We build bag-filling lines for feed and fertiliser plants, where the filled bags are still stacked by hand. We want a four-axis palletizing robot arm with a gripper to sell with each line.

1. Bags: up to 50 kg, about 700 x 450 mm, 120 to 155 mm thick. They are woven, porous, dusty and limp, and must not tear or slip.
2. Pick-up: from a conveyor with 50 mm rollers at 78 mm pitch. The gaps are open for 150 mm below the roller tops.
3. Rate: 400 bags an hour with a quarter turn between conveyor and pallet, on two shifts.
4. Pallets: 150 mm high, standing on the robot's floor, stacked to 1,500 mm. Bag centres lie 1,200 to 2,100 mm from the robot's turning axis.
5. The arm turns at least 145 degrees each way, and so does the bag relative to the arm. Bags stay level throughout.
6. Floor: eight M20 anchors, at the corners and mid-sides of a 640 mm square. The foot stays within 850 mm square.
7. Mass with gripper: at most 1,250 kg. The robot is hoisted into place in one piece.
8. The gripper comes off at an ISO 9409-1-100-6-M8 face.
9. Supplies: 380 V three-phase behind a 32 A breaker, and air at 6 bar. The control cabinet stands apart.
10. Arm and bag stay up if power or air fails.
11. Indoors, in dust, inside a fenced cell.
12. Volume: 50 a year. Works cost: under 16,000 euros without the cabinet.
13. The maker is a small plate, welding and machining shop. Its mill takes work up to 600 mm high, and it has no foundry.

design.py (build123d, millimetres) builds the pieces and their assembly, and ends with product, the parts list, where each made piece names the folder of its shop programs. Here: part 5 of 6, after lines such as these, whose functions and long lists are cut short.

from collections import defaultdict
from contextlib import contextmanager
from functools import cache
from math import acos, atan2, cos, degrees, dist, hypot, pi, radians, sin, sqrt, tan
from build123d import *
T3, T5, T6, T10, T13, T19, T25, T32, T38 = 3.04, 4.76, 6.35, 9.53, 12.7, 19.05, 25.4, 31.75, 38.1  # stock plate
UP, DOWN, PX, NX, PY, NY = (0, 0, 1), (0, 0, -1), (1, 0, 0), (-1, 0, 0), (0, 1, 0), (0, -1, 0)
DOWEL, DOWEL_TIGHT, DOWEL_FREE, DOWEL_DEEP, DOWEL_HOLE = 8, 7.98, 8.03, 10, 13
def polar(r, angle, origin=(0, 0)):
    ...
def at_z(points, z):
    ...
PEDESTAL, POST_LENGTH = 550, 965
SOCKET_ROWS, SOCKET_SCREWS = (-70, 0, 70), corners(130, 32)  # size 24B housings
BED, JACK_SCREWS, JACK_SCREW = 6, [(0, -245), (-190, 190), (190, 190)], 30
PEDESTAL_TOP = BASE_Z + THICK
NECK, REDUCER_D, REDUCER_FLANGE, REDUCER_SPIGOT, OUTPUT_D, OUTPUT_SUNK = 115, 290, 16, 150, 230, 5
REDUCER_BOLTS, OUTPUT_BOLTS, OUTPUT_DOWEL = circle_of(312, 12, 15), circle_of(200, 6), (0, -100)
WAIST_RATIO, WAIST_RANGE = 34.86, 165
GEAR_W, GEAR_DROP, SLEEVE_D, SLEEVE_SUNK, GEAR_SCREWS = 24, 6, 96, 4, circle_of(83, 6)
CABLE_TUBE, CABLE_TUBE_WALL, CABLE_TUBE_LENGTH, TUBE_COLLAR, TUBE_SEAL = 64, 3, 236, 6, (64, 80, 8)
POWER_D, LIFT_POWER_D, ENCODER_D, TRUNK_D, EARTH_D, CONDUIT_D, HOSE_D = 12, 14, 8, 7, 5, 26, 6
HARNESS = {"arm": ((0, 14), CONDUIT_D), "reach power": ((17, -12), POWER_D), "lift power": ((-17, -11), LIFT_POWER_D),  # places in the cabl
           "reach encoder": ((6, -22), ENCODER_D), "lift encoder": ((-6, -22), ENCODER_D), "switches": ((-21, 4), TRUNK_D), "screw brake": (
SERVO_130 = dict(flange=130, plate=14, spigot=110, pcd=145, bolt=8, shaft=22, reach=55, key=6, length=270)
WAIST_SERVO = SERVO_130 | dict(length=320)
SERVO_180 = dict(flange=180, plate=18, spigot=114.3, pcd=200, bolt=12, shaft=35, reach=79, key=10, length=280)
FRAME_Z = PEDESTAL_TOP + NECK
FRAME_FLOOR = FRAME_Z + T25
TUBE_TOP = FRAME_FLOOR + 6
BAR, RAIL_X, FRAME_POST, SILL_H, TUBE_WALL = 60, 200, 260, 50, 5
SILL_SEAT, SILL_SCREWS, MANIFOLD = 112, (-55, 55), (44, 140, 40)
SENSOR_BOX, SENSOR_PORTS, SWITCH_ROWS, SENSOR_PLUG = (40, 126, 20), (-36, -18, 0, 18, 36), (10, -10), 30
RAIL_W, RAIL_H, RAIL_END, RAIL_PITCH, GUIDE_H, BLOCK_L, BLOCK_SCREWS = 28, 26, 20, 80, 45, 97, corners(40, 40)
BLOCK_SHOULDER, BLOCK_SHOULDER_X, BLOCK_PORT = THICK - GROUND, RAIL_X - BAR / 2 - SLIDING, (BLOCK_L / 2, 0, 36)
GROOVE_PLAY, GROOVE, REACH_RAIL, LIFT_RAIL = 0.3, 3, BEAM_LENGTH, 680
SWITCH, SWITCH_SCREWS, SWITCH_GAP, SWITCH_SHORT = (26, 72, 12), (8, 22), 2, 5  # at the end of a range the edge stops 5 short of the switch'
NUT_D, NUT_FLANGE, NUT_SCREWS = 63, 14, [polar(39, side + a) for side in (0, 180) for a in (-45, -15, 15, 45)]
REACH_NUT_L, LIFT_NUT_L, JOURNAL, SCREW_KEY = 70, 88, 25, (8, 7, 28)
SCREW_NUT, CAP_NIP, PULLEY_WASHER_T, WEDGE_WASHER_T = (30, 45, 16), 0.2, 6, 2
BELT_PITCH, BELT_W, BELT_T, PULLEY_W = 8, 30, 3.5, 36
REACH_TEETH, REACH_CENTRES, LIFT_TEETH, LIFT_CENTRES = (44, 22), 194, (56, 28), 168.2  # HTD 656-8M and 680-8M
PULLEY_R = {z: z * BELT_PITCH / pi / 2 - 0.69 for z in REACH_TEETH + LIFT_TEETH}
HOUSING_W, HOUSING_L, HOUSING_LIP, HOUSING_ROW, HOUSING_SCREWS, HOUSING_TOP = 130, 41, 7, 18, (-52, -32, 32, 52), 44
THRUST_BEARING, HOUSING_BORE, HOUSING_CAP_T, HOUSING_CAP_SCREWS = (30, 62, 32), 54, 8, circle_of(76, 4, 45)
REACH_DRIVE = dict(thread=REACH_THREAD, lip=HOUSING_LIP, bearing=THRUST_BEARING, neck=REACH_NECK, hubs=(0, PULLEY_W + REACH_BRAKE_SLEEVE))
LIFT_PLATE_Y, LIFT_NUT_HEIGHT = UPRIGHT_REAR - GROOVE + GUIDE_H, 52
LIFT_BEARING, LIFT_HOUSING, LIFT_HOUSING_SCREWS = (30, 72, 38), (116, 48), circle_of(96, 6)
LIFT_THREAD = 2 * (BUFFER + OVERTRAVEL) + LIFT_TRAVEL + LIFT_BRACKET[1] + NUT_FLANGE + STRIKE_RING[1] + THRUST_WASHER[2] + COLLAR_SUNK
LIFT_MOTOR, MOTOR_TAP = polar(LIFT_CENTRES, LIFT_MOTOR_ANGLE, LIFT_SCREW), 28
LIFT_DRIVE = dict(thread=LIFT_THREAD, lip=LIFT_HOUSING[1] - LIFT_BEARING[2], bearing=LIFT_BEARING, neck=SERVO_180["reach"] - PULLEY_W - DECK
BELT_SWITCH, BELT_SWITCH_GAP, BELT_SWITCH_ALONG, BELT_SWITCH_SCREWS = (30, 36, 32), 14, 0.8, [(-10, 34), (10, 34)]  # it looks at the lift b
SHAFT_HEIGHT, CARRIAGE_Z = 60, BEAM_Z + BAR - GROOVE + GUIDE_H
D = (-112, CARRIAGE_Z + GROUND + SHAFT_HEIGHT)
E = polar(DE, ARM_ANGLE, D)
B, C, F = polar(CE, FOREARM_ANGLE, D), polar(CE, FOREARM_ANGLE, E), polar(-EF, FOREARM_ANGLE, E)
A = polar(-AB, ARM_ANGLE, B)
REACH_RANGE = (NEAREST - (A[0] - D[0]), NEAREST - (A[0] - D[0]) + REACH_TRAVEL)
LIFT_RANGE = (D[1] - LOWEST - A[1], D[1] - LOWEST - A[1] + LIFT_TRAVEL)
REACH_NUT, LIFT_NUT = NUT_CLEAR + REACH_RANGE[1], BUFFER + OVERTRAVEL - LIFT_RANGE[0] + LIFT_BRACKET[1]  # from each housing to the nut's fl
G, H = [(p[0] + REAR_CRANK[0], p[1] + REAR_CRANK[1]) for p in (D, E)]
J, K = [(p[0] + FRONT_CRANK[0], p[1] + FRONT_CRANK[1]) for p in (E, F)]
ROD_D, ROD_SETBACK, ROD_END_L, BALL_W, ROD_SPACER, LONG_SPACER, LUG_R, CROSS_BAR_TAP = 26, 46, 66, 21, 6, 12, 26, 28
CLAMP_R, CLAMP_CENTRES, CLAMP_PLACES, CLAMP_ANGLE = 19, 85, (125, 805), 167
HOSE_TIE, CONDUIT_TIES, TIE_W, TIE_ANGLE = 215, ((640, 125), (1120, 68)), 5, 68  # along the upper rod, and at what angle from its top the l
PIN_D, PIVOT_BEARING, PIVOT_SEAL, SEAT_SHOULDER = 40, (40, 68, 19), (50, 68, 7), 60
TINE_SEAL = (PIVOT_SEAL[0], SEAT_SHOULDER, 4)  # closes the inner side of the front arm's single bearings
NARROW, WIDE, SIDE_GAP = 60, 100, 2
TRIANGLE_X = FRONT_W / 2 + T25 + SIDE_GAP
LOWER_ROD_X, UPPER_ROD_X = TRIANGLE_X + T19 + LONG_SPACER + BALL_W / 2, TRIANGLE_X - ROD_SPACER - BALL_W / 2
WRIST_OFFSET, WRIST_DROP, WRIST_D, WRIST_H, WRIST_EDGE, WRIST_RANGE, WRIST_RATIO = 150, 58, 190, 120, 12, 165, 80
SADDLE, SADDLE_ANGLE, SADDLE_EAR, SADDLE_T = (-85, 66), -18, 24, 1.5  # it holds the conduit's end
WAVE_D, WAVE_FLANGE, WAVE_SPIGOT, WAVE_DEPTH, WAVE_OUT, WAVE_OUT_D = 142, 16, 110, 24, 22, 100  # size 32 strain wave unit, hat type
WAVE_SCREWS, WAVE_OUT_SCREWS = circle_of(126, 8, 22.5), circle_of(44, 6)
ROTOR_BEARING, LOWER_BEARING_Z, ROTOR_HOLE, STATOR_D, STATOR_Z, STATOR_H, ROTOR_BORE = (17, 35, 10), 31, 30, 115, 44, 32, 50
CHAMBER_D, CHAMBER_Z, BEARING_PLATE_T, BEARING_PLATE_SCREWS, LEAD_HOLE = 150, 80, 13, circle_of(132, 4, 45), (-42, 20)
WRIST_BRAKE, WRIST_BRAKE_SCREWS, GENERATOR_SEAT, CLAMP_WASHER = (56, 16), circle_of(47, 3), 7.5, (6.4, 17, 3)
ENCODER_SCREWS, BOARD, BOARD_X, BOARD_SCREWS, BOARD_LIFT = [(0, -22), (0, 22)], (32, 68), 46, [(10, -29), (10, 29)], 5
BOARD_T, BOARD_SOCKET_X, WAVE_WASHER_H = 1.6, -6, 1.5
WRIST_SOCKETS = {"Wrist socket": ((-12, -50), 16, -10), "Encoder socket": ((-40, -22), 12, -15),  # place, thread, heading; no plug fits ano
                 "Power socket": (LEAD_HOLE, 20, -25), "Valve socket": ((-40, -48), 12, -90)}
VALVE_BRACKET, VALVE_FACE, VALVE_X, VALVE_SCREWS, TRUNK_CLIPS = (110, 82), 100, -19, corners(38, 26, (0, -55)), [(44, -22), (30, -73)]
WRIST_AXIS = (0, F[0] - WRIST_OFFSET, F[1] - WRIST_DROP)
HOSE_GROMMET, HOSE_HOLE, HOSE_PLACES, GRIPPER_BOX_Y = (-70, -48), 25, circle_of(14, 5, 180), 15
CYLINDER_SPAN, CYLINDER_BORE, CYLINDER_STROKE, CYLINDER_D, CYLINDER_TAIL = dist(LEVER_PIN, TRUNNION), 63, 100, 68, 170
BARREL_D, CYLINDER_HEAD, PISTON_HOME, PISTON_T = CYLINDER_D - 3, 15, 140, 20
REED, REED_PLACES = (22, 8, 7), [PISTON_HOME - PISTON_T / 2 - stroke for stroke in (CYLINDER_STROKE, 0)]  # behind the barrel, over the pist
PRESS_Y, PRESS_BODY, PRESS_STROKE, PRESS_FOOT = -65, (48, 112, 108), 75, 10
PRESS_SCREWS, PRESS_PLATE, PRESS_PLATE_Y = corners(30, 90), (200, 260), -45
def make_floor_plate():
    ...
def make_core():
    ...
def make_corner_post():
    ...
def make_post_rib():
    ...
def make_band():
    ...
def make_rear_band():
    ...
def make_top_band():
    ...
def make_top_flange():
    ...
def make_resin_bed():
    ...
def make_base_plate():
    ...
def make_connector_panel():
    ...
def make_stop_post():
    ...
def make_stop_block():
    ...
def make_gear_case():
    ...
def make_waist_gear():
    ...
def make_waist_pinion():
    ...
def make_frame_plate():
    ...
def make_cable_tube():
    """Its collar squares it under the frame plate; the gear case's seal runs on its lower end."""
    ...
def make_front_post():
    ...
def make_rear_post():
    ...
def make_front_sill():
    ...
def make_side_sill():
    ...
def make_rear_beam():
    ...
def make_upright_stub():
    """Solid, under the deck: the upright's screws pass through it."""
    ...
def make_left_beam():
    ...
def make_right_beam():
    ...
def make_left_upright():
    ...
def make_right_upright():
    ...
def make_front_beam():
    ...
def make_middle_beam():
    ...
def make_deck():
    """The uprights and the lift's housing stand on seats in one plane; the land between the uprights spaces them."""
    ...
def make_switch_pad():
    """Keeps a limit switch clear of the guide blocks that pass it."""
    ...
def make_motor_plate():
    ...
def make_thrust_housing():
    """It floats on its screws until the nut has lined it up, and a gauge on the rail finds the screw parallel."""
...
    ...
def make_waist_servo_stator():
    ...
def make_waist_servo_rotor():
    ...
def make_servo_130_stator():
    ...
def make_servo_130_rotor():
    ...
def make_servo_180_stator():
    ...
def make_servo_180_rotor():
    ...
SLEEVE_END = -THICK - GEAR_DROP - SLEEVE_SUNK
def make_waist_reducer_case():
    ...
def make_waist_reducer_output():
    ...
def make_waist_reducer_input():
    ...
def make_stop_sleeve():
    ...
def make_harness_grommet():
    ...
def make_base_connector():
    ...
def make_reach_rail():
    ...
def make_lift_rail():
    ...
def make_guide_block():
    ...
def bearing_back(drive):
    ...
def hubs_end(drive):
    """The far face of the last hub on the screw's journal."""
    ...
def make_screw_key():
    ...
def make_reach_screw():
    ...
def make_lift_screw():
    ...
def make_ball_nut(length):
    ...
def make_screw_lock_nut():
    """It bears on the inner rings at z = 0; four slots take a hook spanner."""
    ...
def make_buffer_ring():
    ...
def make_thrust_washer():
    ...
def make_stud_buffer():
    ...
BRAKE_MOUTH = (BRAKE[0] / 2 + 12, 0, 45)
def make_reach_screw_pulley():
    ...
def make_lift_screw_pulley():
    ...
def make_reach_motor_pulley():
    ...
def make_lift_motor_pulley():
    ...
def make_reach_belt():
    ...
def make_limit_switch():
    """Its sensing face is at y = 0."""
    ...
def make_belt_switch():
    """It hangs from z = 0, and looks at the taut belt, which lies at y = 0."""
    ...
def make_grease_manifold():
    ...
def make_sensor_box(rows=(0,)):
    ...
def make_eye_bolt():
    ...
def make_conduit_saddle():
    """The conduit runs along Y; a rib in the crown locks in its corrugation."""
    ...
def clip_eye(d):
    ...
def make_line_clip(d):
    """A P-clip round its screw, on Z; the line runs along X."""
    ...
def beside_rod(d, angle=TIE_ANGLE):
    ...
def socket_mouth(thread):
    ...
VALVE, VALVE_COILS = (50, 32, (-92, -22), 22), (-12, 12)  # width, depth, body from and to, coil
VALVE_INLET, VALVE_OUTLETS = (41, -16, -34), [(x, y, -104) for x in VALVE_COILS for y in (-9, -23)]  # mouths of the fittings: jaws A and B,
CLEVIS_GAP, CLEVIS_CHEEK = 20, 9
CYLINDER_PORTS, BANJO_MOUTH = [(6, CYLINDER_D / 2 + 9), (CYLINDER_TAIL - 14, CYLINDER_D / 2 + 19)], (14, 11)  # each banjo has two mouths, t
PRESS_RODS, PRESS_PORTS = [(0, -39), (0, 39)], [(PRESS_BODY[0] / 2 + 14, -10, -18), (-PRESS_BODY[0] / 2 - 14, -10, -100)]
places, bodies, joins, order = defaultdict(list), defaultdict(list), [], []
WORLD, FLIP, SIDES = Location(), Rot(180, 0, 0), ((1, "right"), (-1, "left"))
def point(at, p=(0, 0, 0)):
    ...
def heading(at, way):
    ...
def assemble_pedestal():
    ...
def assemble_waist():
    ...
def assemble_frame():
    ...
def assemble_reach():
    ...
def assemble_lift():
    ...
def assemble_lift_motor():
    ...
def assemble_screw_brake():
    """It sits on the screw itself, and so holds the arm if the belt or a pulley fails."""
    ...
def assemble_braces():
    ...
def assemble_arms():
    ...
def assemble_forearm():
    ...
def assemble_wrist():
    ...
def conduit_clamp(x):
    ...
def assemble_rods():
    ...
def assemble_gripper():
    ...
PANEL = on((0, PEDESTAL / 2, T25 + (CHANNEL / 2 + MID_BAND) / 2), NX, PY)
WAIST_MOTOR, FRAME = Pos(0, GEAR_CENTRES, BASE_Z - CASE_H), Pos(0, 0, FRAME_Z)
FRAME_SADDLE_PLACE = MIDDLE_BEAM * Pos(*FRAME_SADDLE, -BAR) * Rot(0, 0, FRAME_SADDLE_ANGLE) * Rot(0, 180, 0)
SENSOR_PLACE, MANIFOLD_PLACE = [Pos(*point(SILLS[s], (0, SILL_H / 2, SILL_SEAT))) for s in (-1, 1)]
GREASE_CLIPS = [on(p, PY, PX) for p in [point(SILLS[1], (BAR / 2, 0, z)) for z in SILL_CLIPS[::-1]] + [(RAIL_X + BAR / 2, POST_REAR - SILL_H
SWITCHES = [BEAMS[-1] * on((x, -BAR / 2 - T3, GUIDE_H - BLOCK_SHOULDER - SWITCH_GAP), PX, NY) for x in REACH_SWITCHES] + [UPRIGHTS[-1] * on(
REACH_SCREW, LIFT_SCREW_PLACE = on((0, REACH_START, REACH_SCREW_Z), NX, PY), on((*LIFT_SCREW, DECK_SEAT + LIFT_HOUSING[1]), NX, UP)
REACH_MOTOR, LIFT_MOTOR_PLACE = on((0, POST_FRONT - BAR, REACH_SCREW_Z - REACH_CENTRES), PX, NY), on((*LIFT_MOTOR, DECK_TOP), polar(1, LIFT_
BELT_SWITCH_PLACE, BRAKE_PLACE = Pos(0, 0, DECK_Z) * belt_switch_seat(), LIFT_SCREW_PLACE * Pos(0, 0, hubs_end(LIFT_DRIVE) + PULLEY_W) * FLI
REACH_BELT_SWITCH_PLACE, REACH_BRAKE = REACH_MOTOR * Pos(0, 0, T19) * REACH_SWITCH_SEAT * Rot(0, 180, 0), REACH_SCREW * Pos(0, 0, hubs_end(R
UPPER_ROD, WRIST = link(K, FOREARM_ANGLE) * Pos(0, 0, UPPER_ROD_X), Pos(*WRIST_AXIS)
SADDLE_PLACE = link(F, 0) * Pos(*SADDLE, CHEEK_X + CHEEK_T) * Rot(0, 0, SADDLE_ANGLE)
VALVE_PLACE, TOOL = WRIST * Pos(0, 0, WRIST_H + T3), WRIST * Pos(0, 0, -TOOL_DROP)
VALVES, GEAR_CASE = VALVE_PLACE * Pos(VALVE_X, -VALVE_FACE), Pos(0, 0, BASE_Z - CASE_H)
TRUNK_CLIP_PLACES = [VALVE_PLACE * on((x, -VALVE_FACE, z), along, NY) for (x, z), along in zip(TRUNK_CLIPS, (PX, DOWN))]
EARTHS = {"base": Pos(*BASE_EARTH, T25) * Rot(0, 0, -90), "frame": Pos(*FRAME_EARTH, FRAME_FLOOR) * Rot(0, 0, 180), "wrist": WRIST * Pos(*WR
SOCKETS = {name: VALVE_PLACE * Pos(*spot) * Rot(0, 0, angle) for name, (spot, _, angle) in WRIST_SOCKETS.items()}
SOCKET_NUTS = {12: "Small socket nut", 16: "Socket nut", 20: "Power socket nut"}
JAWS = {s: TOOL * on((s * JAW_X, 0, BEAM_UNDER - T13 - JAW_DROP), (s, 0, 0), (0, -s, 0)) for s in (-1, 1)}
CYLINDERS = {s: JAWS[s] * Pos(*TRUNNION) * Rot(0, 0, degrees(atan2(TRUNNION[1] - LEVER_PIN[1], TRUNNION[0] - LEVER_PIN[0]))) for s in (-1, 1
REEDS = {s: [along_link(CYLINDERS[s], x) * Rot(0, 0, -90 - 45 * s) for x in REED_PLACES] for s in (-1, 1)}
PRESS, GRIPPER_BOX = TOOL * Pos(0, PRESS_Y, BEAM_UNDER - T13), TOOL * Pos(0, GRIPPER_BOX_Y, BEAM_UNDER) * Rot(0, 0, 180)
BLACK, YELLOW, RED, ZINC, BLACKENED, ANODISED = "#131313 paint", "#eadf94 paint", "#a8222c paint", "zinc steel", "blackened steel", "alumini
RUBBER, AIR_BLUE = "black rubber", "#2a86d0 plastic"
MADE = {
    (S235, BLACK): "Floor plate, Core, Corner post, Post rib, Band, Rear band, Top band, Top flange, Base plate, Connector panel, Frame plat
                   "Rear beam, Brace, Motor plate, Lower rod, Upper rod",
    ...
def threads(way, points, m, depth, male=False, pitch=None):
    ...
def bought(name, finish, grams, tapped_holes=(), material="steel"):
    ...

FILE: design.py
def catalogue():
    pieces = {name: {"folder": name.lower().replace(" ", "_"), "material": material, "finish": finish} for (material, finish), names in MADE.items() for name in names.split(", ")}
    standards = {"Screw": "ISO4762", "Button screw": "ISO7380", "Bolt": "ISO4017", "Set screw": "ISO4026", "Nut": "ISO4032", "Lock nut": "ISO4035", "Washer": "ISO7089"}
    for name in places:
        kind, _, size = name.rpartition(" ")
        if kind in standards and size.startswith("M"):
            pieces[name] = {"bought": f"{standards[kind]} {size}", "finish": BLACKENED if kind in ("Screw", "Bolt", "Set screw") else ZINC}
    for name, code in (("Rotor bearing", 6003), ("Jaw bearing", 6004)):
        pieces |= {f"{name} {ring} ring": {"bought": f"BEARING {code}"} for ring in ("inner", "outer")}
    for name, title, masses in (("Pivot bearing", "tapered roller bearing 32008 X, 40 x 68 x 19", (135, 135)), ("Thrust bearing", "sealed angular contact bearing pair 7206 DB, 30 x 62 x 32", (140, 260)),
                                ("Lift bearing", "sealed double-row 60 degree ball screw bearing, 30 x 72 x 38, Ca 65 kN", (230, 490))):
        pieces |= {f"{name} {ring} ring": bought(title, "steel", grams) for ring, grams in zip(("inner", "outer"), masses)}
    for name, title, kg in (("Waist", "4.7 kW 15 Nm 3000 rpm 380 V 11 A, flange 130, brake 24 V 22 Nm", 20), ("Reach", "2.5 kW 12 Nm 2000 rpm 380 V 6 A, flange 130, brake 24 V 22 Nm", 16),
                            ("Lift", "4.5 kW 28.6 Nm 1500 rpm (3000 at most) 380 V 20 A, flange 180, brake 24 V 55 Nm", 29)):
        title = f"AC servo motor {title}, absolute encoder, shaft seal, thermal protector"
        pieces |= {f"{name} motor stator": bought(title, "#1c2422 paint", 750 * kg), f"{name} motor rotor": bought(title, "steel", 250 * kg)}
    pieces["Lift motor rotor"]["threads"] = threads(UP, [(0, 0, SERVO_180["reach"])], 12, MOTOR_TAP)
    for name, sizes, nut, grams, nut_grams in (("Reach", REACH_DRIVE, "flanged nut", 4160, 1300), ("Lift", LIFT_DRIVE, "two-start flanged nut, Ca 66 kN", 5600, 1550)):
        title = f"ball screw 40 x 20, thread {sizes['thread']} long, with {nut}"
        pieces[f"{name} screw"] = bought(title, "steel", grams, threads(DOWN, [(0, 0, hubs_end(sizes) + 1)], 10, 24)
                                         + threads(UP, [(0, 0, bearing_back(sizes))], SCREW_NUT[0], SCREW_NUT[2] + 2, male=True, pitch=1.5))
        pieces[f"{name} nut"] = bought(title, "steel", nut_grams)
    pieces["Lift screw"]["threads"] += threads(UP, [(0, 0, LIFT_THREAD)], 16, 34)
    for name, title, grams in (("Wrist socket", "M16, 6 poles, 60 V 4 A", 45), ("Encoder socket", "M12, A-coded, 8 poles, 30 V 2 A", 25),
                               ("Power socket", "M23 on a panel thread M20, 8 poles, 630 V 20 A", 110), ("Valve socket", "M12, B-coded, 5 poles, 60 V 4 A", 25)):
        thread = WRIST_SOCKETS[name][1]
        pieces[name] = bought(f"angled keyed socket with plug, {title}", "black plastic", grams, threads(UP, [(0, 0, 0)], thread, 7, male=True, pitch=1), "zinc")
        pieces[SOCKET_NUTS[thread]] = bought(f"panel nut M{thread} x 1", ZINC, thread / 5, threads(DOWN, [(0, 0, 0)], thread, 3, pitch=1), "brass")
    cycloidal = f"hollow cycloidal reducer size 200, {WAIST_RATIO}:1, 1960 Nm, with main bearings and seals"
    wave = f"strain wave reducer size 32, hat type, {WRIST_RATIO}:1, 153 Nm, with seal and crossed roller bearing for 580 Nm of tilt"
    screw_brake, wrist_brake = "spring-applied brake size 14, 80 Nm, 24 V 50 W, bore 25 with keyway", "slim spring-applied brake 56 x 16, 1.5 Nm, 24 V 8 W"
    frameless, encoder = "frameless servo motor 115 x 32, 750 W 2.4 Nm 3000 rpm 220 V 4 A, thermal protector", "absolute kit encoder 17 bit multi-turn 5 V"
    jaw = f"air cylinder {CYLINDER_BORE} x {CYLINDER_STROKE}, 6 bar, cushioned, magnet piston, front trunnions, clevis, twin throttle banjos with piloted check valves and bleed buttons"
    rod_end, press = "rod end size 16, male M16", f"guided air cylinder 32 x {PRESS_STROKE}, 6 bar"
    foot = -PRESS_BODY[2] - PRESS_STROKE - 1 - PRESS_FOOT
    return pieces | {
        "Dowel": {"bought": f"ISO2338 {DOWEL}x{2 * DOWEL_DEEP}"},
        "Waist reducer case": bought(cycloidal, "#62615c paint", 22000),
        "Waist reducer output": bought(cycloidal, "steel", 19000, threads(UP, at_z(OUTPUT_BOLTS, NECK + OUTPUT_SUNK), 16, 30)),
        "Waist reducer input": bought(cycloidal, "steel", 4000, threads(DOWN, at_z(GEAR_SCREWS, SLEEVE_END), 6, 14)),
        "Cable tube seal": bought("lip seal 64 x 80 x 8", "black rubber", 20, material="rubber NBR"),
        "Pivot seal": bought("lip seal 50 x 68 x 7", "black rubber", 16, material="rubber NBR"),
        "Tine seal": bought("lip seal 50 x 60 x 4", "black rubber", 6, material="rubber NBR"),
        "Rotor seal": bought("lip seal 22 x 32 x 5", "black rubber", 4, material="rubber NBR"),
        "Resin bed": bought(f"steel-filled epoxy chocking resin, poured {BED} thick", "black plastic", 2000, material="epoxy resin"),
        "Stop sleeve": bought("polyurethane tube 40 x 50, 30 long", "black plastic", 25, material="TPU"),
        "Screw lock nut": bought("precision lock nut M30 x 1.5, 45 x 16, with axial locking screws", BLACKENED, 100, threads(DOWN, [(0, 0, 0)], SCREW_NUT[0], SCREW_NUT[2], pitch=1.5)),
        "Clamp washer": bought("thick washer DIN 6340, 6.4 x 17 x 3", BLACKENED, 5),
        "Wedge washer": bought("wedge lock washer pair M10", ZINC, 2),
        "Wave washer": bought("wave spring washer for a bearing of 35, 60 N", "steel", 1, material="spring steel"),
        "Earth lug 8": bought("earth ring terminal M8, 6 mm2, serrated", "copper", 4, material="copper"),
        "Earth lug 4": bought("earth ring terminal M4, 0.75 mm2, serrated", "copper", 0.7, material="copper"),
        "Grease nipple": bought("grease nipple DIN 71412 M8", ZINC, 5, threads(UP, [(0, 0, 0)], 8, 8, male=True)),
        "Block nipple": bought("grease nipple DIN 71412 C M6, 90 degrees", ZINC, 8, threads(UP, [(0, 0, 0)], 6, 5, male=True)),
        "Relief valve": bought("grease relief vent M8, opens at 0.1 to 0.2 bar", ZINC, 6, threads(UP, [(0, 0, 0)], 8, 8, male=True)),
        "Drain plug": bought("screw plug M12 with a hexagon socket and a captive seal", ZINC, 15, threads(UP, [(0, 0, 0)], 12, 12, male=True)),
        "Buffer ring": bought("polyurethane buffer ring 46 x 80 x 40, 95 Shore A", "#8e2a2a plastic", 160, material="TPU"),
        "Reach buffer": bought("polyurethane buffer 50 x 40, 95 Shore A, on a stud M10", "#8e2a2a plastic", 130, threads(UP, [(0, 0, 0)], 10, 25, male=True), "TPU"),
        "Thrust washer": bought("PTFE-lined thrust washer 48 x 74 x 2", "phosphor bronze", 38, material="phosphor bronze"),
        "Screw brake stator": bought(screw_brake, BLACKENED, 7000),
        "Screw brake rotor": bought(screw_brake, "steel", 600),
        "Wrist brake stator": bought(wrist_brake, BLACKENED, 220, threads(UP, at_z(ENCODER_SCREWS, WRIST_BRAKE[1]), 3, 8)),
        "Wrist brake rotor": bought(wrist_brake, "steel", 25),
        "Harness grommet": bought("slit cable grommet 58, strain relief for nine cables", RUBBER, 70, material="rubber NBR"),
        "Hose grommet": bought("slit cable grommet 25, strain relief for five lines", RUBBER, 8, material="rubber NBR"),
        "Clamp liner": bought("slit rubber clamp insert 26 x 32, with collars", RUBBER, 14, material="rubber NBR"),
        "Air fitting": bought("push-in fitting M8 for tube 6", "brass", 9, threads(UP, [(0, 0, 0)], 8, 7, male=True), "brass"),
        "Grease line clip": bought("P-clip for tube 4", ZINC, 1.5),
        "Cable clip": bought("P-clip for cable 6", ZINC, 2),
        "Reed switch": bought("reed switch 24 V 100 mA for a round cylinder", "black plastic", 2, material="PBT"),
        "Reed band": bought("stainless band 8 x 0.5 for a cylinder of 63", "steel", 7) | {"flexible": True},
        "Press pad": bought("ribbed rubber mat 5 thick, cut to 200 x 260", RUBBER, 270, material="rubber NR"),
        "Belt switch": bought("photoelectric sensor 24 V 100 mA, background suppressed beyond 20 mm, on while it sees the belt", "#d9d6cc plastic", 50, material="PBT"),
        "Base connector": bought("heavy-duty keyed connector, size 24B, with power, signal and air modules, 500 V 40 A", "#7d8084 paint", 380, material="aluminium"),
        "Reach rail": bought(f"linear guide rail size 30, {REACH_RAIL} long", "steel", 2410),
        "Lift rail": bought(f"linear guide rail size 30, {LIFT_RAIL} long", "steel", 3040),
        "Guide block": bought("linear guide ball block size 30, C 48 kN, C0 71 kN, with wipers", "steel", 880, threads(UP, at_z(BLOCK_SCREWS, GUIDE_H), 8, 11) + threads(PX, [BLOCK_PORT], 6, 7)),
        "Screw key": bought("parallel key DIN 6885 A 8 x 7 x 28", "steel", 12),
        "Reach screw pulley": bought("timing pulley HTD 44-8M-30, bore 25 with keyway", "steel", 2400),
        "Lift screw pulley": bought("timing pulley HTD 56-8M-30, bore 25 with keyway", BLACKENED, 4000),
        "Reach motor pulley": bought("timing pulley HTD 22-8M-30, bore 22 with keyway", BLACKENED, 520, threads(PX, [(PULLEY_R[REACH_TEETH[1]], 0, -PULLEY_W / 2)], 5, 13.5)),
        "Lift motor pulley": bought("timing pulley HTD 28-8M-30, bore 35 with keyway", BLACKENED, 740, threads(PX, [(PULLEY_R[LIFT_TEETH[1]], 0, -PULLEY_W / 2)], 5, 14)),
        "Reach belt": bought("timing belt HTD 656-8M-30, aramid cord", "black rubber", 110, material="rubber CR"),
        "Lift belt": bought("timing belt HTD 680-8M-30, aramid cord", "black rubber", 115, material="rubber CR"),
        "Limit switch": bought("inductive limit switch 24 V 200 mA, range 4 mm, normally closed", "#d9d6cc plastic", 60, material="PBT"),
        "Grease manifold": bought("grease manifold, 2 nipples", ANODISED, 620, material="aluminium"),
        "Sensor box": bought("sensor junction box, 5 keyed ports M12, 24 V 4 A", "black plastic", 180, material="PBT"),
        "Switch box": bought("sensor junction box, 10 keyed ports M8, 24 V 4 A", "black plastic", 220, material="PBT"),
        "Conduit saddle": bought("saddle clip with a locking rib, for corrugated conduit 26", BLACKENED, 14),
        "Hose tie": bought("cable tie 5 x 200", "white plastic", 1.1, material="PA6"),
        "Conduit tie": bought("cable tie 5 x 200", "white plastic", 1.2, material="PA6"),
        "Liner tie": bought("cable tie 5 x 200", "white plastic", 1.2, material="PA6"),
        "Tie mount": bought("cable tie clip for slot 8, quarter turn", "black plastic", 4, material="PA6"),
        "Eye bolt": bought("high-tensile eye bolt M10, grade 8, 1000 kg in a straight pull", ZINC, 110, threads(UP, [(0, 0, 0)], 10, 17, male=True)),  # each takes 270 kg of the hanging robot
        "Rod end screw": bought("low head cap screw DIN 7984 M16 x 55, class 10.9", BLACKENED, 105, threads(UP, [(0, 0, 0)], 16, 55, male=True)),
        "Rod end housing": bought(rod_end, ZINC, 180, threads(NX, [(26, 0, 0)], 16, ROD_END_L - 26, male=True)),
        "Rod end ball": bought(rod_end, "steel", 50),
        "Wave reducer case": bought(wave, "steel", 1500),
        "Wave reducer output": bought(wave, "steel", 1350, threads(DOWN, at_z(WAVE_OUT_SCREWS, -WAVE_OUT), 8, 14)),
        "Wave generator": bought(wave, "steel", 450),
        "Wrist stator": bought(frameless, "copper", 1050),
        "Wrist rotor": bought(frameless, "steel", 450),
        "Encoder head": bought(encoder, "black plastic", 35, material="PBT"),
        "Encoder disc": bought(encoder, ANODISED, 20, material="aluminium"),
        "Board spacer": bought("nylon spacer 3.2 x 6 x 5", "white plastic", 0.1, material="PA6"),
        "Valve block": bought("manifold with two bistable 5/2 solenoid valves, four coils 24 V 3 W, 6 bar, check valve, bleed button, silencer and push-in fittings", "black plastic", 520, material="aluminium"),
        "T-nut": bought("T-slot nut M8, slot 8", ZINC, 11, threads(UP, [(0, 0, -0.6)], 8, 7.4)),
        "Locking bush": bought("keyless locking bush 20 x 28, 220 Nm", BLACKENED, 190),
        "Jaw cylinder": bought(jaw, ANODISED, 1250, material="aluminium"),
        "Jaw piston": bought(jaw, "steel", 810, threads(DOWN, [(-CYLINDER_SPAN, 0, -CLEVIS_GAP / 2 - CLEVIS_CHEEK)], 8, CLEVIS_CHEEK)),
        "Trunnion bush": bought("wrapped plain bush 16 x 18 x 15", "phosphor bronze", 7, material="phosphor bronze"),
        "Lever bush": bought("wrapped plain bush 10 x 12 x 15", "phosphor bronze", 4, material="phosphor bronze"),
        "Clevis screw": bought("shoulder screw ISO 7379, 10 x 29, M8", BLACKENED, 30, threads(UP, [(0, 0, -CLEVIS_GAP - CLEVIS_CHEEK)], 8, 11, male=True)),
        "Press cylinder": bought(press, ANODISED, 1350, threads(UP, at_z(PRESS_SCREWS, 0), 6, 12), "aluminium"),
        "Press piston": bought(press, "steel", 900, threads(DOWN, at_z(PRESS_SCREWS, foot), 6, PRESS_FOOT)),
    }


# ---------------------------------------------------------------- Motion

def hinge(name, fixed, moves, at, axis, limits=None):
    return {"name": name, "type": "hinge", "on": fixed, "moves": moves, "at": list(at), "axis": list(axis), **({"range": list(limits)} if limits else {})}


def slide(name, fixed, moves, at, axis, limits):
    return hinge(name, fixed, moves, at, axis, limits) | {"type": "slide"}


def pivot(name, fixed, moves, at, x=0):
    return hinge(name, fixed, moves, (x, *at), PX)


def loop(a, b, at, axis=PX):
    return {"between": [a, b], "at": list(at), "axis": list(axis)}

# Belts, screws and linkage run open: the cell's fence is their guard.
# The controller keeps the gripper off the pedestal and the frame. That bars the corner where the wrist is both lowest and nearest, in which the forearm would also meet the wrist.
# The arms meet 18 past the near end of the reach and 19 past its far end, so the buffers' stroke is short, and the slides are watched as they near them. While a slow-down switch sees its carriage,
# more than 200 mm/s cuts the drives and sets all brakes, which bite 80 ms later. An end switch does the same within 3 past the range, and at 4 the slide meets its buffers.
# Reach    at 333 mm/s it has up to 720 J, and in a full swing 15.4 kN push it outward. At most 460 J are left for two buffers that take 630: they give 13.6 of their 16, at 68 kN
# Lift     it has up to 690 J, and 12 kN push it on. At most 370 J are left for a ring that takes 540: it gives 13.5 of its 16, at 56 kN
# Waist and wrist are kept in range by their absolute encoders.
def joints():
    found = [
        hinge("waist", "base", "frame", (0, 0, FRAME_Z), UP, (-WAIST_RANGE, WAIST_RANGE)),
        slide("reach", "frame", "reach carriage", (0, D[0], CARRIAGE_Z), NY, REACH_RANGE),
        slide("lift", "frame", "lift carriage", (0, LIFT_PLATE_Y, A[1]), UP, LIFT_RANGE),
        pivot("shoulder", "reach carriage", "front arm", D),
        pivot("short link", "reach carriage", "short link", D),
        pivot("rear arm foot", "lift carriage", "rear arm", A),
        pivot("elbow", "front arm", "forearm", E),
        pivot("triangle", "front arm", "triangle", E, TRIANGLE_X + NARROW / 2),
        pivot("lower rod", "reach carriage", "lower rod", G, LOWER_ROD_X),  # the roll stops keep both rods' ball ends in one plane
        pivot("upper rod", "triangle", "upper rod", J, UPPER_ROD_X),
        pivot("wrist level", "forearm", "wrist", F),
        hinge("wrist", "wrist", "gripper", WRIST_AXIS, UP, (-WRIST_RANGE, WRIST_RANGE)),
        slide("press", "gripper", "press", point(PRESS, (0, 0, -PRESS_BODY[2])), UP, (0, PRESS_STROKE)),
        hinge("waist gear", "base", "waist gear", (0, 0, PEDESTAL_TOP), UP),
        hinge("waist rotor", "base", "waist rotor", point(WAIST_MOTOR), UP),
        hinge("reach screw", "frame", "reach screw", point(REACH_SCREW, (0, 0, -HOUSING_L / 2)), PY),
        hinge("reach rotor", "frame", "reach rotor", point(REACH_MOTOR), PY),
        hinge("lift screw", "frame", "lift screw", point(LIFT_SCREW_PLACE, (0, 0, -LIFT_HOUSING[1] / 2)), UP),
        hinge("lift rotor", "frame", "lift rotor", point(LIFT_MOTOR_PLACE), UP),
        hinge("wrist rotor", "wrist", "wrist rotor", point(WRIST, (0, 0, STATOR_Z)), UP),
    ]
    for side, name in SIDES:
        found += [hinge(f"{name} jaw", "gripper", f"{name} jaw", point(JAWS[side]), heading(JAWS[side], UP)),
                  hinge(f"{name} trunnion", "gripper", f"{name} cylinder", point(CYLINDERS[side]), heading(JAWS[side], UP)),
                  slide(f"{name} stroke", f"{name} cylinder", f"{name} piston", point(CYLINDERS[side]), heading(CYLINDERS[side], NX), (0, CYLINDER_STROKE))]
    return found


def drive(joint, by, rated, peak, speed, brake=False):
    return {"joint": joint, "by": by, "rated": rated, "peak": peak, "speed": speed, "brake": brake}


def motor(name):
    return [f"{name} motor stator-1", f"{name} motor rotor-1"]


# ---------------------------------------------------------------- Cables and hoses

SENSOR_D, WRIST_CABLE_D, WRIST_POWER_D, LEAD_D, SUPPLY_D, EARTH_GREEN = 4, 6, 8, 3, 8, "#9bb22a plastic"
CONNECTOR_Y, TWIST = PEDESTAL / 2 + T5 - 22, (200, 1165)  # the harness hangs free from its grommet to a bend on the floor, and twists between these heights by 171 degrees a metre at most
ARM_ROW, SIGNAL_ROW, POWER_ROW = [point(PANEL, (0, y, 0))[2] for y in SOCKET_ROWS]
SAG, WRIST_BOW = [(840, -34, 34), (820, -34, 34)], [(230, 25, 185), (220, 24, 185)]  # the conduit's crests, along, above and beside the upper rod
COIL_X = 110
SADDLED = [point(SADDLE_PLACE, (0, y, CONDUIT_D / 2 + SADDLE_T)) for y in (8, -20)]


def run(body, *corners, at=WORLD):
    """Points and directions along a polyline on one link; each corner is rounded as widely as its legs allow."""
    points = [Vector(point(at, p)) for p in corners]
    legs = [b - a for a, b in zip(points, points[1:])]
    room = [leg.length / (1 if k in (0, len(legs) - 1) else 2) for k, leg in enumerate(legs)]
    stops = [(points[0], legs[0])]
    for k in range(1, len(legs)):
        back = min(room[k - 1], room[k])
        stops += [(points[k] - legs[k - 1].normalized() * back, legs[k - 1]), (points[k] + legs[k].normalized() * back, legs[k])]
    stops.append((points[-1], legs[-1]))
    apart = [stop for stop, after in zip(stops, stops[1:]) if (after[0] - stop[0]).length > 1] + stops[-1:]
    return [[body, [round(v, 2) for v in p], [round(v, 3) for v in way.normalized()]] for p, way in apart]


def cable(d, finish, *runs):
    """Between two runs the cable hangs free."""
    return {"d": d, "finish": finish, "through": sum(runs, [])}


def through_waist(row, x, name, turn, *onward):
    """From a base connector down to the floor, up the cable tube, and from the height of its turn on through the frame."""
    spot, fall, dip = (HARNESS[name][0], 175, 55) if name == "arm" else (HARNESS[name][0], 150 - (row - SIGNAL_ROW) / 3, 85 + (row - SIGNAL_ROW) / 3)
    return (run("base", (x, CONNECTOR_Y, row), (x, fall, row), (x, fall, dip), (*spot, dip), (*spot, TWIST[0]))
            + run("frame", (*spot, TWIST[1]), (*spot, TUBE_TOP + 20)) + run("frame", (*spot, TUBE_TOP + 22), (*spot, turn), *onward))


def into_plug(motor_at, servo, plug, lead):
    x, y, z = servo_plugs(servo)[plug]
    return point(motor_at, (x + lead, y, z)), point(motor_at, (x, y, z))


def motor_cables():
    brake, reach_brake = [[point(at, (BRAKE_MOUTH[0] + out, *BRAKE_MOUTH[1:])) for out in (45, 0)] for at in (BRAKE_PLACE, REACH_BRAKE)]
    return [
        cable(POWER_D, RUBBER, run("base", (36, CONNECTOR_Y, POWER_ROW), (36, 150, POWER_ROW), (150, 90, 520), *into_plug(WAIST_MOTOR, WAIST_SERVO, 0, 55))),
        cable(ENCODER_D, RUBBER, run("base", (40, CONNECTOR_Y, SIGNAL_ROW), (40, 160, SIGNAL_ROW), (120, 70, 480), *into_plug(WAIST_MOTOR, WAIST_SERVO, 1, 40))),
        cable(POWER_D, RUBBER, through_waist(POWER_ROW, 12, "reach power", 1280, (150, -20, 1290), *into_plug(REACH_MOTOR, SERVO_130, 0, 55))),
        cable(ENCODER_D, RUBBER, through_waist(SIGNAL_ROW, 22, "reach encoder", 1320, (120, -15, 1320), *into_plug(REACH_MOTOR, SERVO_130, 1, 37))),
        cable(LIFT_POWER_D, RUBBER, through_waist(POWER_ROW, -24, "lift power", 1300, (-258, 50, 1305), (-258, 150, 1305), (-258, 470, 1305), (-150, 590, 1400), *into_plug(LIFT_MOTOR_PLACE, SERVO_180, 0, 75))),
        cable(ENCODER_D, RUBBER, through_waist(SIGNAL_ROW, -22, "lift encoder", 1325, (-250, 45, 1325), (-250, 130, 1325), (-250, 460, 1325), (-130, 560, 1450), *into_plug(LIFT_MOTOR_PLACE, SERVO_180, 1, 50))),
        cable(TRUNK_D, RUBBER, through_waist(POWER_ROW, -6, "screw brake", 1265, (-60, 68, 1270), (-250, 68, 1270), (-250, 130, 1270), (-250, 290, 1262), (-262, 320, 1200), *brake)),
        cable(TRUNK_D, RUBBER, through_waist(POWER_ROW, -36, "reach brake", 1285, (-140, -15, 1285), (-140, -455, 1285), *reach_brake)),
    ]


def earth_leads():
    """From the power connector to the pedestal and to the frame, and from the wrist's power socket to its bearing plate."""
    into = lambda body, m, lead: [point(EARTHS[body], (lug_mouth(m)[0] + out, *lug_mouth(m)[1:])) for out in (lead, 0)]
    power = [point(WRIST, (*LEAD_HOLE, z)) for z in (WRIST_H + T3 - 7, WRIST_H - 17)]
    return [cable(EARTH_D, EARTH_GREEN, run("base", (50, CONNECTOR_Y, POWER_ROW), (50, 150, POWER_ROW), *into("base", 8, 50))),
            cable(EARTH_D, EARTH_GREEN, through_waist(POWER_ROW, -44, "earth", 1260, (50, 55, 1260), *into("frame", 8, 40))),
            cable(LEAD_D / 2, EARTH_GREEN, run("wrist", *power, *into("wrist", 4, 10)))]


def switch_cables():
    trunk, plug_top = (SENSOR_BOX[0] / 2 + 12, 0, SENSOR_BOX[2] / 2), SENSOR_BOX[2] + SENSOR_PLUG
    found = [cable(TRUNK_D, RUBBER, through_waist(SIGNAL_ROW, -40, "switches", 1270, point(SENSOR_PLACE, (trunk[0] + 50, *trunk[1:])), point(SENSOR_PLACE, trunk)))]
    ways = ([(-166, -340, 1450), (-166, -240, 1450), (-150, -200, 1350)], [(-158, -230, 1453), (-150, -180, 1362)], [(-161, -40, 1453)], [(-158, 105, 1362)],
            [(-150, 100, 1340)], [(-156, 95, 1353)], [(-152, 150, 1600), (-148, 150, 1420), (-144, 100, 1368)], [(-160, 160, 1600), (-155, 155, 1420), (-150, 100, 1375)],
            [(120, 236, 1222), (-242, 236, 1222), (-242, 190, 1222), (-242, 60, 1345)], [(-155, -361, 1320), (-155, -170, 1345)])
    ports = [(SWITCH_ROWS[0], y) for y in SENSOR_PORTS[:4]] + [(SWITCH_ROWS[1], y) for y in SENSOR_PORTS] + [(SWITCH_ROWS[0], SENSOR_PORTS[4])]
    tails = [[point(at, (0, -SWITCH[1] - out, SWITCH[2] / 2)) for out in (0, 16)] for at in SWITCHES]
    tails += [[point(at, (0, BELT_SWITCH_GAP + BELT_SWITCH[1] + out, -20)) for out in (0, 25)] for at in (BELT_SWITCH_PLACE, REACH_BELT_SWITCH_PLACE)]
    for tail, way, port in zip(tails, ways, ports):
        found.append(cable(SENSOR_D, RUBBER, run("frame", *tail, *way, point(SENSOR_PLACE, (*port, plug_top + 60)), point(SENSOR_PLACE, (*port, plug_top)))))
    return found


def arm_conduit():
    """Carries the wrist's four cables and the air hose. From the frame's saddle to the lower rod's first clamp it hangs free in a bow 750 long; the farthest pose takes 720.
    From the last tie on the upper rod to the wrist's saddle it bows out freely again, 750 long; the steepest forearm takes 715."""
    saddled = [point(FRAME_SADDLE_PLACE, (0, y, CONDUIT_D / 2 + SADDLE_T)) for y in (-6, 6, 58)]
    level = saddled[0][2]
    lower, upper = [[point(conduit_clamp(x), (CLAMP_CENTRES, 0, z)) for z in (0, T19)] for x in CLAMP_PLACES]
    last, first = [[(x + along, *beside_rod(CONDUIT_D, angle)) for along in (10, -10)] for x, angle in CONDUIT_TIES]
    return cable(CONDUIT_D, "black plastic",
                 through_waist(ARM_ROW, 0, "arm", level, saddled[0]),
                 run("frame", *saddled[1:], (saddled[2][0], 115, level)),
                 run("frame", (saddled[2][0], 160, level), (saddled[2][0], 243, level), (saddled[2][0], 243, level + 290)),
                 run("lower rod", lower[0], upper[1]),
                 run("lower rod", (142, 92, 2720), (141, 87, 2760)),
                 run("triangle", (130, -30, 2882), (126, -140, 2885), (120, -240, 2828)),
                 *[run("upper rod", *straight, at=UPPER_ROD) for straight in (first, SAG, last, WRIST_BOW)],
                 run("wrist", *SADDLED))


def wrist_cables():
    """From the conduit to the sockets on the wrist, with the spare turns that hang beside the forearm."""
    def mouth(name, lead):
        out, *rest = socket_mouth(WRIST_SOCKETS[name][1])
        return [point(SOCKETS[name], (out + more, *rest)) for more in (lead, 0)]

    x, y, z = SADDLED[1]
    found = [cable(d, RUBBER, run("wrist", (x + dx, y, z), (x + dx, y - 9, z - drop), (x + dx, y - 80 - drop, z), *mouth(socket, lead)))
             for socket, d, dx, drop, lead in (("Power socket", WRIST_POWER_D, -4, 28, 91), ("Encoder socket", WRIST_CABLE_D, 4, 42, 89))]
    found.append(cable(WRIST_CABLE_D, RUBBER,
                       run("upper rod", point(UPPER_ROD, (750, -28, 30)), (COIL_X, -900, 2400), (COIL_X, -1050, 2355), (COIL_X + 7, -990, 2170), (COIL_X + 7, -830, 2130), (COIL_X + 7, -795, 2280),
                           (COIL_X + 7, -940, 2400), (COIL_X + 7, -1085, 2330), (COIL_X + 7, -1070, 2150)),
                       run("wrist", (COIL_X + 20, -1260, 1955), (COIL_X + 20, -1380, 1930), (COIL_X + 20, -1415, 2050), (COIL_X + 20, -1530, 2070), *mouth("Wrist socket", 60))))
    tied = [point(UPPER_ROD, (HOSE_TIE + along, *beside_rod(SUPPLY_D))) for along in (50, -50)]
    supply = [point(VALVES, (VALVE_INLET[0] + out, *VALVE_INLET[1:])) for out in (COIL_X - 20, 0)]
    found.append(cable(SUPPLY_D, AIR_BLUE,
                       run("upper rod", point(UPPER_ROD, (780, -28, 32)), (COIL_X, -800, 2490), (COIL_X + 14, -1150, 2310), (COIL_X + 14, -1160, 2100), (COIL_X + 14, -1070, 2100), (COIL_X - 8, -1065, 2345),
                           *tied, (COIL_X, -1250, 2150), (COIL_X + 28, -1130, 2150), (COIL_X + 28, -1125, 2085), (COIL_X + 28, -1200, 2050)),
                       run("wrist", (COIL_X + 8, -1320, 2012), (COIL_X + 8, -1410, 2050), (COIL_X + 2, -1490, 2020), *supply)))
    return found


def wrist_leads():
    """Under the cover, in the wrist's coordinates; then out to the two valves."""
    tail, deck = WRIST_H + T3 - 7, CHAMBER_Z + BEARING_PLATE_T
    level, head = deck + BOARD_LIFT + BOARD_T + 2.5, deck + WRIST_BRAKE[1] + 2.5
    (signals, encoder, power, valves), x, end = [spot for spot, *_ in WRIST_SOCKETS.values()], BOARD_X + BOARD_SOCKET_X, BOARD[1] / 2
    inward = lambda spot, r: polar(r, degrees(atan2(spot[1], spot[0])))
    found = [cable(d, RUBBER, run("wrist", *corners, at=WRIST)) for d, corners in (
        (LEAD_D, [(*power, tail), (*power, STATOR_Z + STATOR_H)]),
        (LEAD_D / 2, [(*inward(power, 43), tail), (*inward(power, 43), level + 3), (*inward(power, WRIST_BRAKE[0] / 2), level + 3)]),
        (LEAD_D / 2, [(*encoder, tail), (*encoder, head), (*inward(encoder, 18), head)]),
        (LEAD_D, [(*signals, tail), (*signals, level), (x, signals[1], level), (x, -end, level)]),
        (LEAD_D, [(x, end, level), (x, 54, level), (-20, 60, level), (-64, 25, level), (-64, -25, level), (*valves, level), (*valves, tail)]))]
    plug_y, plug_top = -VALVE_FACE - VALVE[1] - 7, VALVE[2][1] + VALVE[3] - 2
    out, _, rise = socket_mouth(WRIST_SOCKETS["Valve socket"][1])
    for valve_x in [VALVE_X + x for x in VALVE_COILS]:
        start = (valves[0], valves[1] - out, rise)
        found.append(cable(LEAD_D, RUBBER, run("wrist", start, (start[0], start[1] - 20, rise), (valve_x, plug_y, rise + 6), (valve_x, plug_y, plug_top), at=VALVE_PLACE)))
    return found


def hairpin(k, *onward):
    """One of five lines from the valves to the tool flange's grommet. Each lies in a loose hairpin beside the spool, 400 long or more; wound to the end of the wrist's range it takes 330."""
    (x, y), leg, high, low = shifted(HOSE_PLACES, *HOSE_GROMMET)[k], -90 - 7 * k, 66, 26
    return run("gripper", (-55 - 4 * k, -104 - 7 * k, high), (leg, -104 - 7 * k, high), (leg, 75, high), (leg, 75, low), (leg, y + 45, low), (x, y, low), (x, y, 4), at=TOOL) + run("gripper", (x, y, -T13 - 2), (x, y, -50 - 7 * k), *onward, at=TOOL)


def air_hoses():
    def from_valve(k, *onward):
        x, y, mouth = VALVE_OUTLETS[k]
        return cable(HOSE_D, RUBBER, run("wrist", (x, y, mouth), (x, y, mouth - 10), at=VALVES), hairpin(k, *onward))

    def banjo(side, port, mouth):
        x, level = CYLINDER_PORTS[port]
        return [point(TOOL.inverse() * CYLINDERS[side], p) for p in ((-60, level, mouth * 45), (x - BANJO_MOUTH[0] - 40, level, mouth * BANJO_MOUTH[1]), (x - BANJO_MOUTH[0], level, mouth * BANJO_MOUTH[1]))]

    found = []
    for k in range(2):  # to the left cylinder, and from there to the right one, whose spare mouths are plugged
        y = 66 + 8 * k
        found.append(from_valve(k, (-170, -48, -50 - 7 * k), *banjo(-1, k, -1)))
        found.append(cable(HOSE_D, RUBBER, run("gripper", *banjo(-1, k, 1)[::-1], (-165, y, -60), (165, y, -60), *banjo(1, k, -1), at=TOOL)))
    (upper_x, y, upper_z), (lower_x, _, lower_z) = [point(TOOL.inverse() * PRESS, p) for p in PRESS_PORTS]
    found.append(from_valve(2, (140, -60, -64), (135, y, -225), (upper_x + 40, y, -225), (upper_x + 40, y, upper_z), (upper_x, y, upper_z)))
    found.append(from_valve(3, (-110, y, -150), (-225, y, -150), (-190, y, -230), (lower_x - 50, y, lower_z), (lower_x, y, lower_z)))
    return found


def gripper_cables():
    """From the four reed switches to the sensor box on the press bridge; its trunk goes with the hoses to the wrist, and into the conduit."""
    local, plug_top = lambda at, p: point(TOOL.inverse() * at, p), SENSOR_BOX[2] + SENSOR_PLUG
    x, y, z = SADDLED[1]
    clip = [point(at * Pos(along, 0), clip_eye(WRIST_CABLE_D)) for at, stretch in zip(TRUNK_CLIP_PLACES, ((55, 13), (-42, 43))) for along in stretch]
    trunk = [local(GRIPPER_BOX, (SENSOR_BOX[0] / 2 + out, 0, SENSOR_BOX[2] / 2)) for out in (45, 12)]
    found = [cable(WRIST_CABLE_D, RUBBER, run("wrist", (x + 8, y, z), (x + 8, y - 12, z - 62), (x + 8, y - 130, z - 62), *clip), hairpin(4, *trunk))]
    for (side, reed), port in zip([(s, at) for s in (-1, 1) for at in REEDS[s]], SENSOR_PORTS):
        top = BARREL_D / 2 + REED[2]
        lead = [local(reed, (0, top, 6)), local(reed, (0, top + 18, 6)), local(CYLINDERS[side], (-50, 44, -side * 58))]
        found.append(cable(SENSOR_D, RUBBER, run("gripper", *lead, (side * 150, 56, -34), local(GRIPPER_BOX, (0, port, plug_top + 20)), local(GRIPPER_BOX, (0, port, plug_top)), at=TOOL)))
    return found


def grease_lines():
    """From the manifold through the clips on the sill, and in a loop that spans the travel to the flange of each ball nut."""
    end, outside = -MANIFOLD[1] / 2, RAIL_X + BAR / 2 + clip_eye(SENSOR_D)[2]
    front, middle, rear = [[point(at * Pos(along, 0), clip_eye(SENSOR_D)) for along in (-22, 22)] for at in GREASE_CLIPS]
    outlets = [[point(MANIFOLD_PLACE, p) for p in ((0, end, z), (0, end - out, z), (outside - RAIL_X + 6, end - out, z))] for z, out in ((12, 16), (28, 26))]
    reach_nut, lift_nut = [[point(at, (x * (46.5 + out), 0, nut + NUT_FLANGE / 2)) for out in (20, 0)] for at, x, nut in ((REACH_SCREW, -1, REACH_NUT), (LIFT_SCREW_PLACE, 1, LIFT_NUT))]
    return [cable(SENSOR_D, RUBBER, run("frame", *outlets[1], (outside, outlets[1][2][1], front[0][2]), front[0], (outside, -192, 1230), (outside, -192, 1310), (150, -190, 1400), (150, -130, 1400), (150, -130, 1350)),
                  run("reach carriage", (*reach_nut[0][:2], reach_nut[0][2] - 70), *reach_nut)),
            cable(SENSOR_D, RUBBER, run("frame", *outlets[0], (outside + 4, -80, middle[0][2]), *middle, (outside + 4, 45, FRAME_FLOOR - 4), *rear, (outside, 196, 1234), (outside, 236, 1234), (-236, 236, 1234), (-236, 196, 1234), (-236, 196, 1720), (-280, 300, 1760)),
                  run("lift carriage", (-290, 345, lift_nut[0][2] + 40), *lift_nut))]


# The cabinet, with its breakers, drives, contactors and two-channel stop relay, stands apart, and the robot works inside a fence. The stop button and the gate cut the drives and set the brakes.
# Rails    380 V three-phase behind a 32 A breaker, to the waist, reach and lift drives; 220 V, 6 A, to the wrist drive; 24 V, 10 A; 5 V from each drive; air, 6 bar, behind a lockable dump valve
# Earth    connector 3 to a screw in the floor plate and to one in the frame plate, 6 mm2; a core of each power cable to its motor, or to a screw in the wrist
# Waist    drive 1, held to 21 A peak; brake 24 V 0.9 A: power cable 4 x 1.5 + 2 x 0.75 from connector 3; encoder 5 V and thermal protector: cable 4 x 2 x 0.25 from connector 2
# Reach    drive 2, 18 A peak; brake 24 V 0.9 A: the same two cables, through the waist
# Lift     drive 3, held to 38 A peak; brake 24 V 1.3 A: power cable 4 x 2.5 + 2 x 0.75 and the same encoder cable, through the waist
# Screws   a brake on each slide's screw, 24 V 2.1 A, 80 N m against the arm's 38 on the lift and 49 on the reach: a cable 3 x 1 to each from connector 3, through the waist. The stop relay and the slide's belt switch each break its circuit
# Switches inputs 1 to 4 (ends of the slides) 5 (lift belt slack or broken) and 10 (reach belt likewise), 24 V: a lead from each to the frame's switch box, and its trunk 12 x 0.25 through the waist to connector 2
# Slowing  the four slow-down switches, by the same box and trunk, to the stop relay's two speed monitors, which read the slides' encoders; a broken lead counts as seeing the carriage
# Wrist    drive 4, 11 A peak; brake 24 V 0.35 A; thermal protector: power cable 4 x 0.75 + 4 x 0.25 to the 20 A socket, and encoder cable 5 V, in the conduit from connector 1
# Valves   outputs 1 to 4, and 24 V 0.25 A: signal cable 6 x 0.34 in the conduit to the valve board, which switches the four coils, two at a time
# Jaws     inputs 6 to 9 (each jaw open, shut), on which the arm waits: a lead from each reed switch to the gripper's sensor box, and its trunk 6 x 0.34 in the conduit
# Air      blue hose in the conduit to the valve block. Without current the valves stay as they are, and without air the check valves hold the jaws; the bleed buttons vent them by hand
def cables():  # each is one line, without its cores, and those in the conduit are drawn from where they leave it
    return [*motor_cables(), *earth_leads(), *switch_cables(), arm_conduit(), *wrist_cables(), *wrist_leads(), *air_hoses(), *gripper_cables(), *grease_lines()]


if __name__ == "__main__":
    assemble_pedestal()
    assemble_waist()
    assemble_frame()
    assemble_reach()
    assemble_lift()
    assemble_arms()
    assemble_lift_motor()
    assemble_screw_brake()
    assemble_braces()
    assemble_forearm()
    assemble_wrist()
    assemble_rods()
    assemble_gripper()

    assembly = Compound(children=[
        *[at * make_floor_plate() for at in places["Floor plate"]],  # Floor plate
        *[at * make_core() for at in places["Core"]],  # Core
        *[at * make_post_rib() for at in places["Post rib"]],  # Post rib
        *[at * make_corner_post() for at in places["Corner post"]],  # Corner post
        *[at * make_band() for at in places["Band"]],  # Band
        *[at * make_top_band() for at in places["Top band"]],  # Top band
        *[at * make_rear_band() for at in places["Rear band"]],  # Rear band
        *[at * make_top_flange() for at in places["Top flange"]],  # Top flange
        *[at * make_connector_panel() for at in places["Connector panel"]],  # Connector panel
        *[at * make_base_connector() for at in places["Base connector"]],  # Base connector
        *[at * make_earth_lug(8) for at in places["Earth lug 8"]],  # Earth lug 8
        *[at * make_base_plate() for at in places["Base plate"]],  # Base plate
        *[at * make_resin_bed() for at in places["Resin bed"]],  # Resin bed
        *[at * make_waist_reducer_case() for at in places["Waist reducer case"]],  # Waist reducer case
        *[at * make_waist_reducer_output() for at in places["Waist reducer output"]],  # Waist reducer output
        *[at * make_waist_reducer_input() for at in places["Waist reducer input"]],  # Waist reducer input
        *[at * make_dowel() for at in places["Dowel"]],  # Dowel
        *[at * make_waist_gear() for at in places["Waist gear"]],  # Waist gear
        *[at * make_gear_case() for at in places["Gear case"]],  # Gear case
        *[at * make_lip_seal(TUBE_SEAL) for at in places["Cable tube seal"]],  # Cable tube seal
        *[at * make_grease_nipple() for at in places["Grease nipple"]],  # Grease nipple
        *[at * make_drain_plug() for at in places["Drain plug"]],  # Drain plug
        *[at * make_relief_valve() for at in places["Relief valve"]],  # Relief valve
        *[at * make_waist_servo_stator() for at in places["Waist motor stator"]],  # Waist motor stator
        *[at * make_waist_servo_rotor() for at in places["Waist motor rotor"]],  # Waist motor rotor
        *[at * make_waist_pinion() for at in places["Waist pinion"]],  # Waist pinion
        *[at * make_stop_post() for at in places["Stop post"]],  # Stop post
        *[at * make_stop_sleeve() for at in places["Stop sleeve"]],  # Stop sleeve
        *[at * make_frame_plate() for at in places["Frame plate"]],  # Frame plate
        *[at * make_upright_stub() for at in places["Upright stub"]],  # Upright stub
        *[at * make_rear_post() for at in places["Rear post"]],  # Rear post
        *[at * make_front_post() for at in places["Front post"]],  # Front post
        *[at * make_side_sill() for at in places["Side sill"]],  # Side sill
        *[at * make_left_beam() for at in places["Left beam"]],  # Left beam
        *[at * make_right_beam() for at in places["Right beam"]],  # Right beam
        *[at * make_front_sill() for at in places["Front sill"]],  # Front sill
        *[at * make_front_beam() for at in places["Front beam"]],  # Front beam
        *[at * make_middle_beam() for at in places["Middle beam"]],  # Middle beam
        *[at * make_rear_beam() for at in places["Rear beam"]],  # Rear beam
        *[at * make_deck() for at in places["Deck"]],  # Deck
        *[at * make_stop_block() for at in places["Stop block"]],  # Stop block
        *[at * make_left_upright() for at in places["Left upright"]],  # Left upright
        *[at * make_right_upright() for at in places["Right upright"]],  # Right upright
        *[at * make_conduit_saddle() for at in places["Conduit saddle"]],  # Conduit saddle
        *[at * make_cable_tube() for at in places["Cable tube"]],  # Cable tube
        *[at * make_harness_grommet() for at in places["Harness grommet"]],  # Harness grommet
        *[at * make_belt_switch() for at in places["Belt switch"]],  # Belt switch
        *[at * make_grease_manifold() for at in places["Grease manifold"]],  # Grease manifold
        *[at * make_line_clip(SENSOR_D) for at in places["Grease line clip"]],  # Grease line clip
        *[at * make_sensor_box() for at in places["Sensor box"]],  # Sensor box
        *[at * make_sensor_box(SWITCH_ROWS) for at in places["Switch box"]],  # Switch box
        *[at * make_reach_rail() for at in places["Reach rail"]],  # Reach rail
        *[at * make_lift_rail() for at in places["Lift rail"]],  # Lift rail
        *[at * make_eye_bolt() for at in places["Eye bolt"]],  # Eye bolt
        *[at * make_switch_pad() for at in places["Switch pad"]],  # Switch pad
        *[at * make_limit_switch() for at in places["Limit switch"]],  # Limit switch
        *[at * make_reach_screw() for at in places["Reach screw"]],  # Reach screw
        *[at * make_ball_nut(REACH_NUT_L) for at in places["Reach nut"]],  # Reach nut
        *[at * make_nut_bracket() for at in places["Nut bracket"]],  # Nut bracket
        *[at * make_thrust_housing() for at in places["Thrust housing"]],  # Thrust housing
        *[at * make_housing_shim() for at in places["Housing shim"]],  # Housing shim
        *[at * make_inner_ring(THRUST_BEARING) for at in places["Thrust bearing inner ring"]],  # Thrust bearing inner ring
        *[at * make_outer_ring(THRUST_BEARING) for at in places["Thrust bearing outer ring"]],  # Thrust bearing outer ring
        *[at * make_screw_lock_nut() for at in places["Screw lock nut"]],  # Screw lock nut
        *[at * make_housing_cap() for at in places["Housing cap"]],  # Housing cap
        *[at * make_end_plate() for at in places["End plate"]],  # End plate
        *[at * make_stud_buffer() for at in places["Reach buffer"]],  # Reach buffer
        *[at * make_screw_key() for at in places["Screw key"]],  # Screw key
        *[at * make_reach_screw_pulley() for at in places["Reach screw pulley"]],  # Reach screw pulley
        *[at * make_pulley_washer() for at in places["Pulley washer"]],  # Pulley washer
        *[at * make_wedge_washer() for at in places["Wedge washer"]],  # Wedge washer
        *[at * make_servo_130_stator() for at in places["Reach motor stator"]],  # Reach motor stator
        *[at * make_servo_130_rotor() for at in places["Reach motor rotor"]],  # Reach motor rotor
        *[at * make_motor_plate() for at in places["Motor plate"]],  # Motor plate
        *[at * make_reach_motor_pulley() for at in places["Reach motor pulley"]],  # Reach motor pulley
        *[at * make_reach_belt() for at in places["Reach belt"]],  # Reach belt
        *[at * make_reach_brake_plate() for at in places["Reach brake plate"]],  # Reach brake plate
        *[at * make_reach_brake_sleeve() for at in places["Reach brake sleeve"]],  # Reach brake sleeve
        *[at * make_guide_block() for at in places["Guide block"]],  # Guide block

        *[at * make_block_nipple() for at in places["Block nipple"]],  # Block nipple
        *[at * make_reach_carriage() for at in places["Reach carriage"]],  # Reach carriage
        *[at * make_rod_bracket() for at in places["Rod bracket"]],  # Rod bracket
        *[at * make_stop_dog() for at in places["Stop dog"]],  # Stop dog
        *[at * make_lift_screw() for at in places["Lift screw"]],  # Lift screw
        *[at * make_ball_nut(LIFT_NUT_L) for at in places["Lift nut"]],  # Lift nut
        *[at * make_lift_bracket() for at in places["Lift bracket"]],  # Lift bracket
        *[at * make_strike_ring() for at in places["Strike ring"]],  # Strike ring
        *[at * make_buffer_ring() for at in places["Buffer ring"]],  # Buffer ring
        *[at * make_thrust_washer() for at in places["Thrust washer"]],  # Thrust washer
        *[at * make_stop_collar() for at in places["Stop collar"]],  # Stop collar
        *[at * make_lift_housing() for at in places["Lift housing"]],  # Lift housing
        *[at * make_inner_ring(LIFT_BEARING) for at in places["Lift bearing inner ring"]],  # Lift bearing inner ring
        *[at * make_outer_ring(LIFT_BEARING) for at in places["Lift bearing outer ring"]],  # Lift bearing outer ring
        *[at * make_lift_carriage() for at in places["Lift carriage"]],  # Lift carriage
        *[at * make_lift_screw_pulley() for at in places["Lift screw pulley"]],  # Lift screw pulley
        *[at * make_rear_arm_tine() for at in places["Rear arm tine"]],  # Rear arm tine
        *[at * make_rear_arm_web() for at in places["Rear arm web"]],  # Rear arm web
        *[at * make_rear_arm_cheek() for at in places["Rear arm cheek"]],  # Rear arm cheek
        *[at * make_rear_arm_side() for at in places["Rear arm side"]],  # Rear arm side
        *[at * make_rear_arm_wall() for at in places["Rear arm wall"]],  # Rear arm wall
        *[at * make_tongue() for at in places["Tongue"]],  # Tongue
        *[at * make_pivot_cone() for at in places["Pivot bearing inner ring"]],  # Pivot bearing inner ring
        *[at * make_pivot_cup() for at in places["Pivot bearing outer ring"]],  # Pivot bearing outer ring
        *[at * make_lip_seal(PIVOT_SEAL) for at in places["Pivot seal"]],  # Pivot seal
        *[at * make_narrow_inner_spacer() for at in places["Narrow inner spacer"]],  # Narrow inner spacer
        *[at * make_narrow_spacer() for at in places["Narrow spacer"]],  # Narrow spacer
        *[at * make_rear_arm_pin() for at in places["Rear arm pin"]],  # Rear arm pin
        *[at * make_lock_cap() for at in places["Lock cap"]],  # Lock cap
        *[at * make_end_cap() for at in places["End cap"]],  # End cap
        *[at * make_short_link() for at in places["Short link"]],  # Short link
        *[at * make_front_arm_side() for at in places["Front arm side"]],  # Front arm side
        *[at * make_front_arm_face() for at in places["Front arm face"]],  # Front arm face
        *[at * make_front_arm_back() for at in places["Front arm back"]],  # Front arm back
        *[at * make_front_arm_lid() for at in places["Front arm lid"]],  # Front arm lid
        *[at * make_front_arm_crown() for at in places["Front arm crown"]],  # Front arm crown
        *[at * make_front_arm_tine() for at in places["Front arm tine"]],  # Front arm tine
        *[at * make_front_arm_cheek() for at in places["Front arm cheek"]],  # Front arm cheek
        *[at * make_link_spacer() for at in places["Link spacer"]],  # Link spacer
        *[at * make_lip_seal(TINE_SEAL) for at in places["Tine seal"]],  # Tine seal
        *[at * make_shoulder_spacer() for at in places["Shoulder spacer"]],  # Shoulder spacer
        *[at * make_shaft_block() for at in places["Shaft block"]],  # Shaft block
        *[at * make_shoulder_shaft() for at in places["Shoulder shaft"]],  # Shoulder shaft
        *[at * make_servo_180_stator() for at in places["Lift motor stator"]],  # Lift motor stator
        *[at * make_servo_180_rotor() for at in places["Lift motor rotor"]],  # Lift motor rotor
        *[at * make_lift_motor_pulley() for at in places["Lift motor pulley"]],  # Lift motor pulley
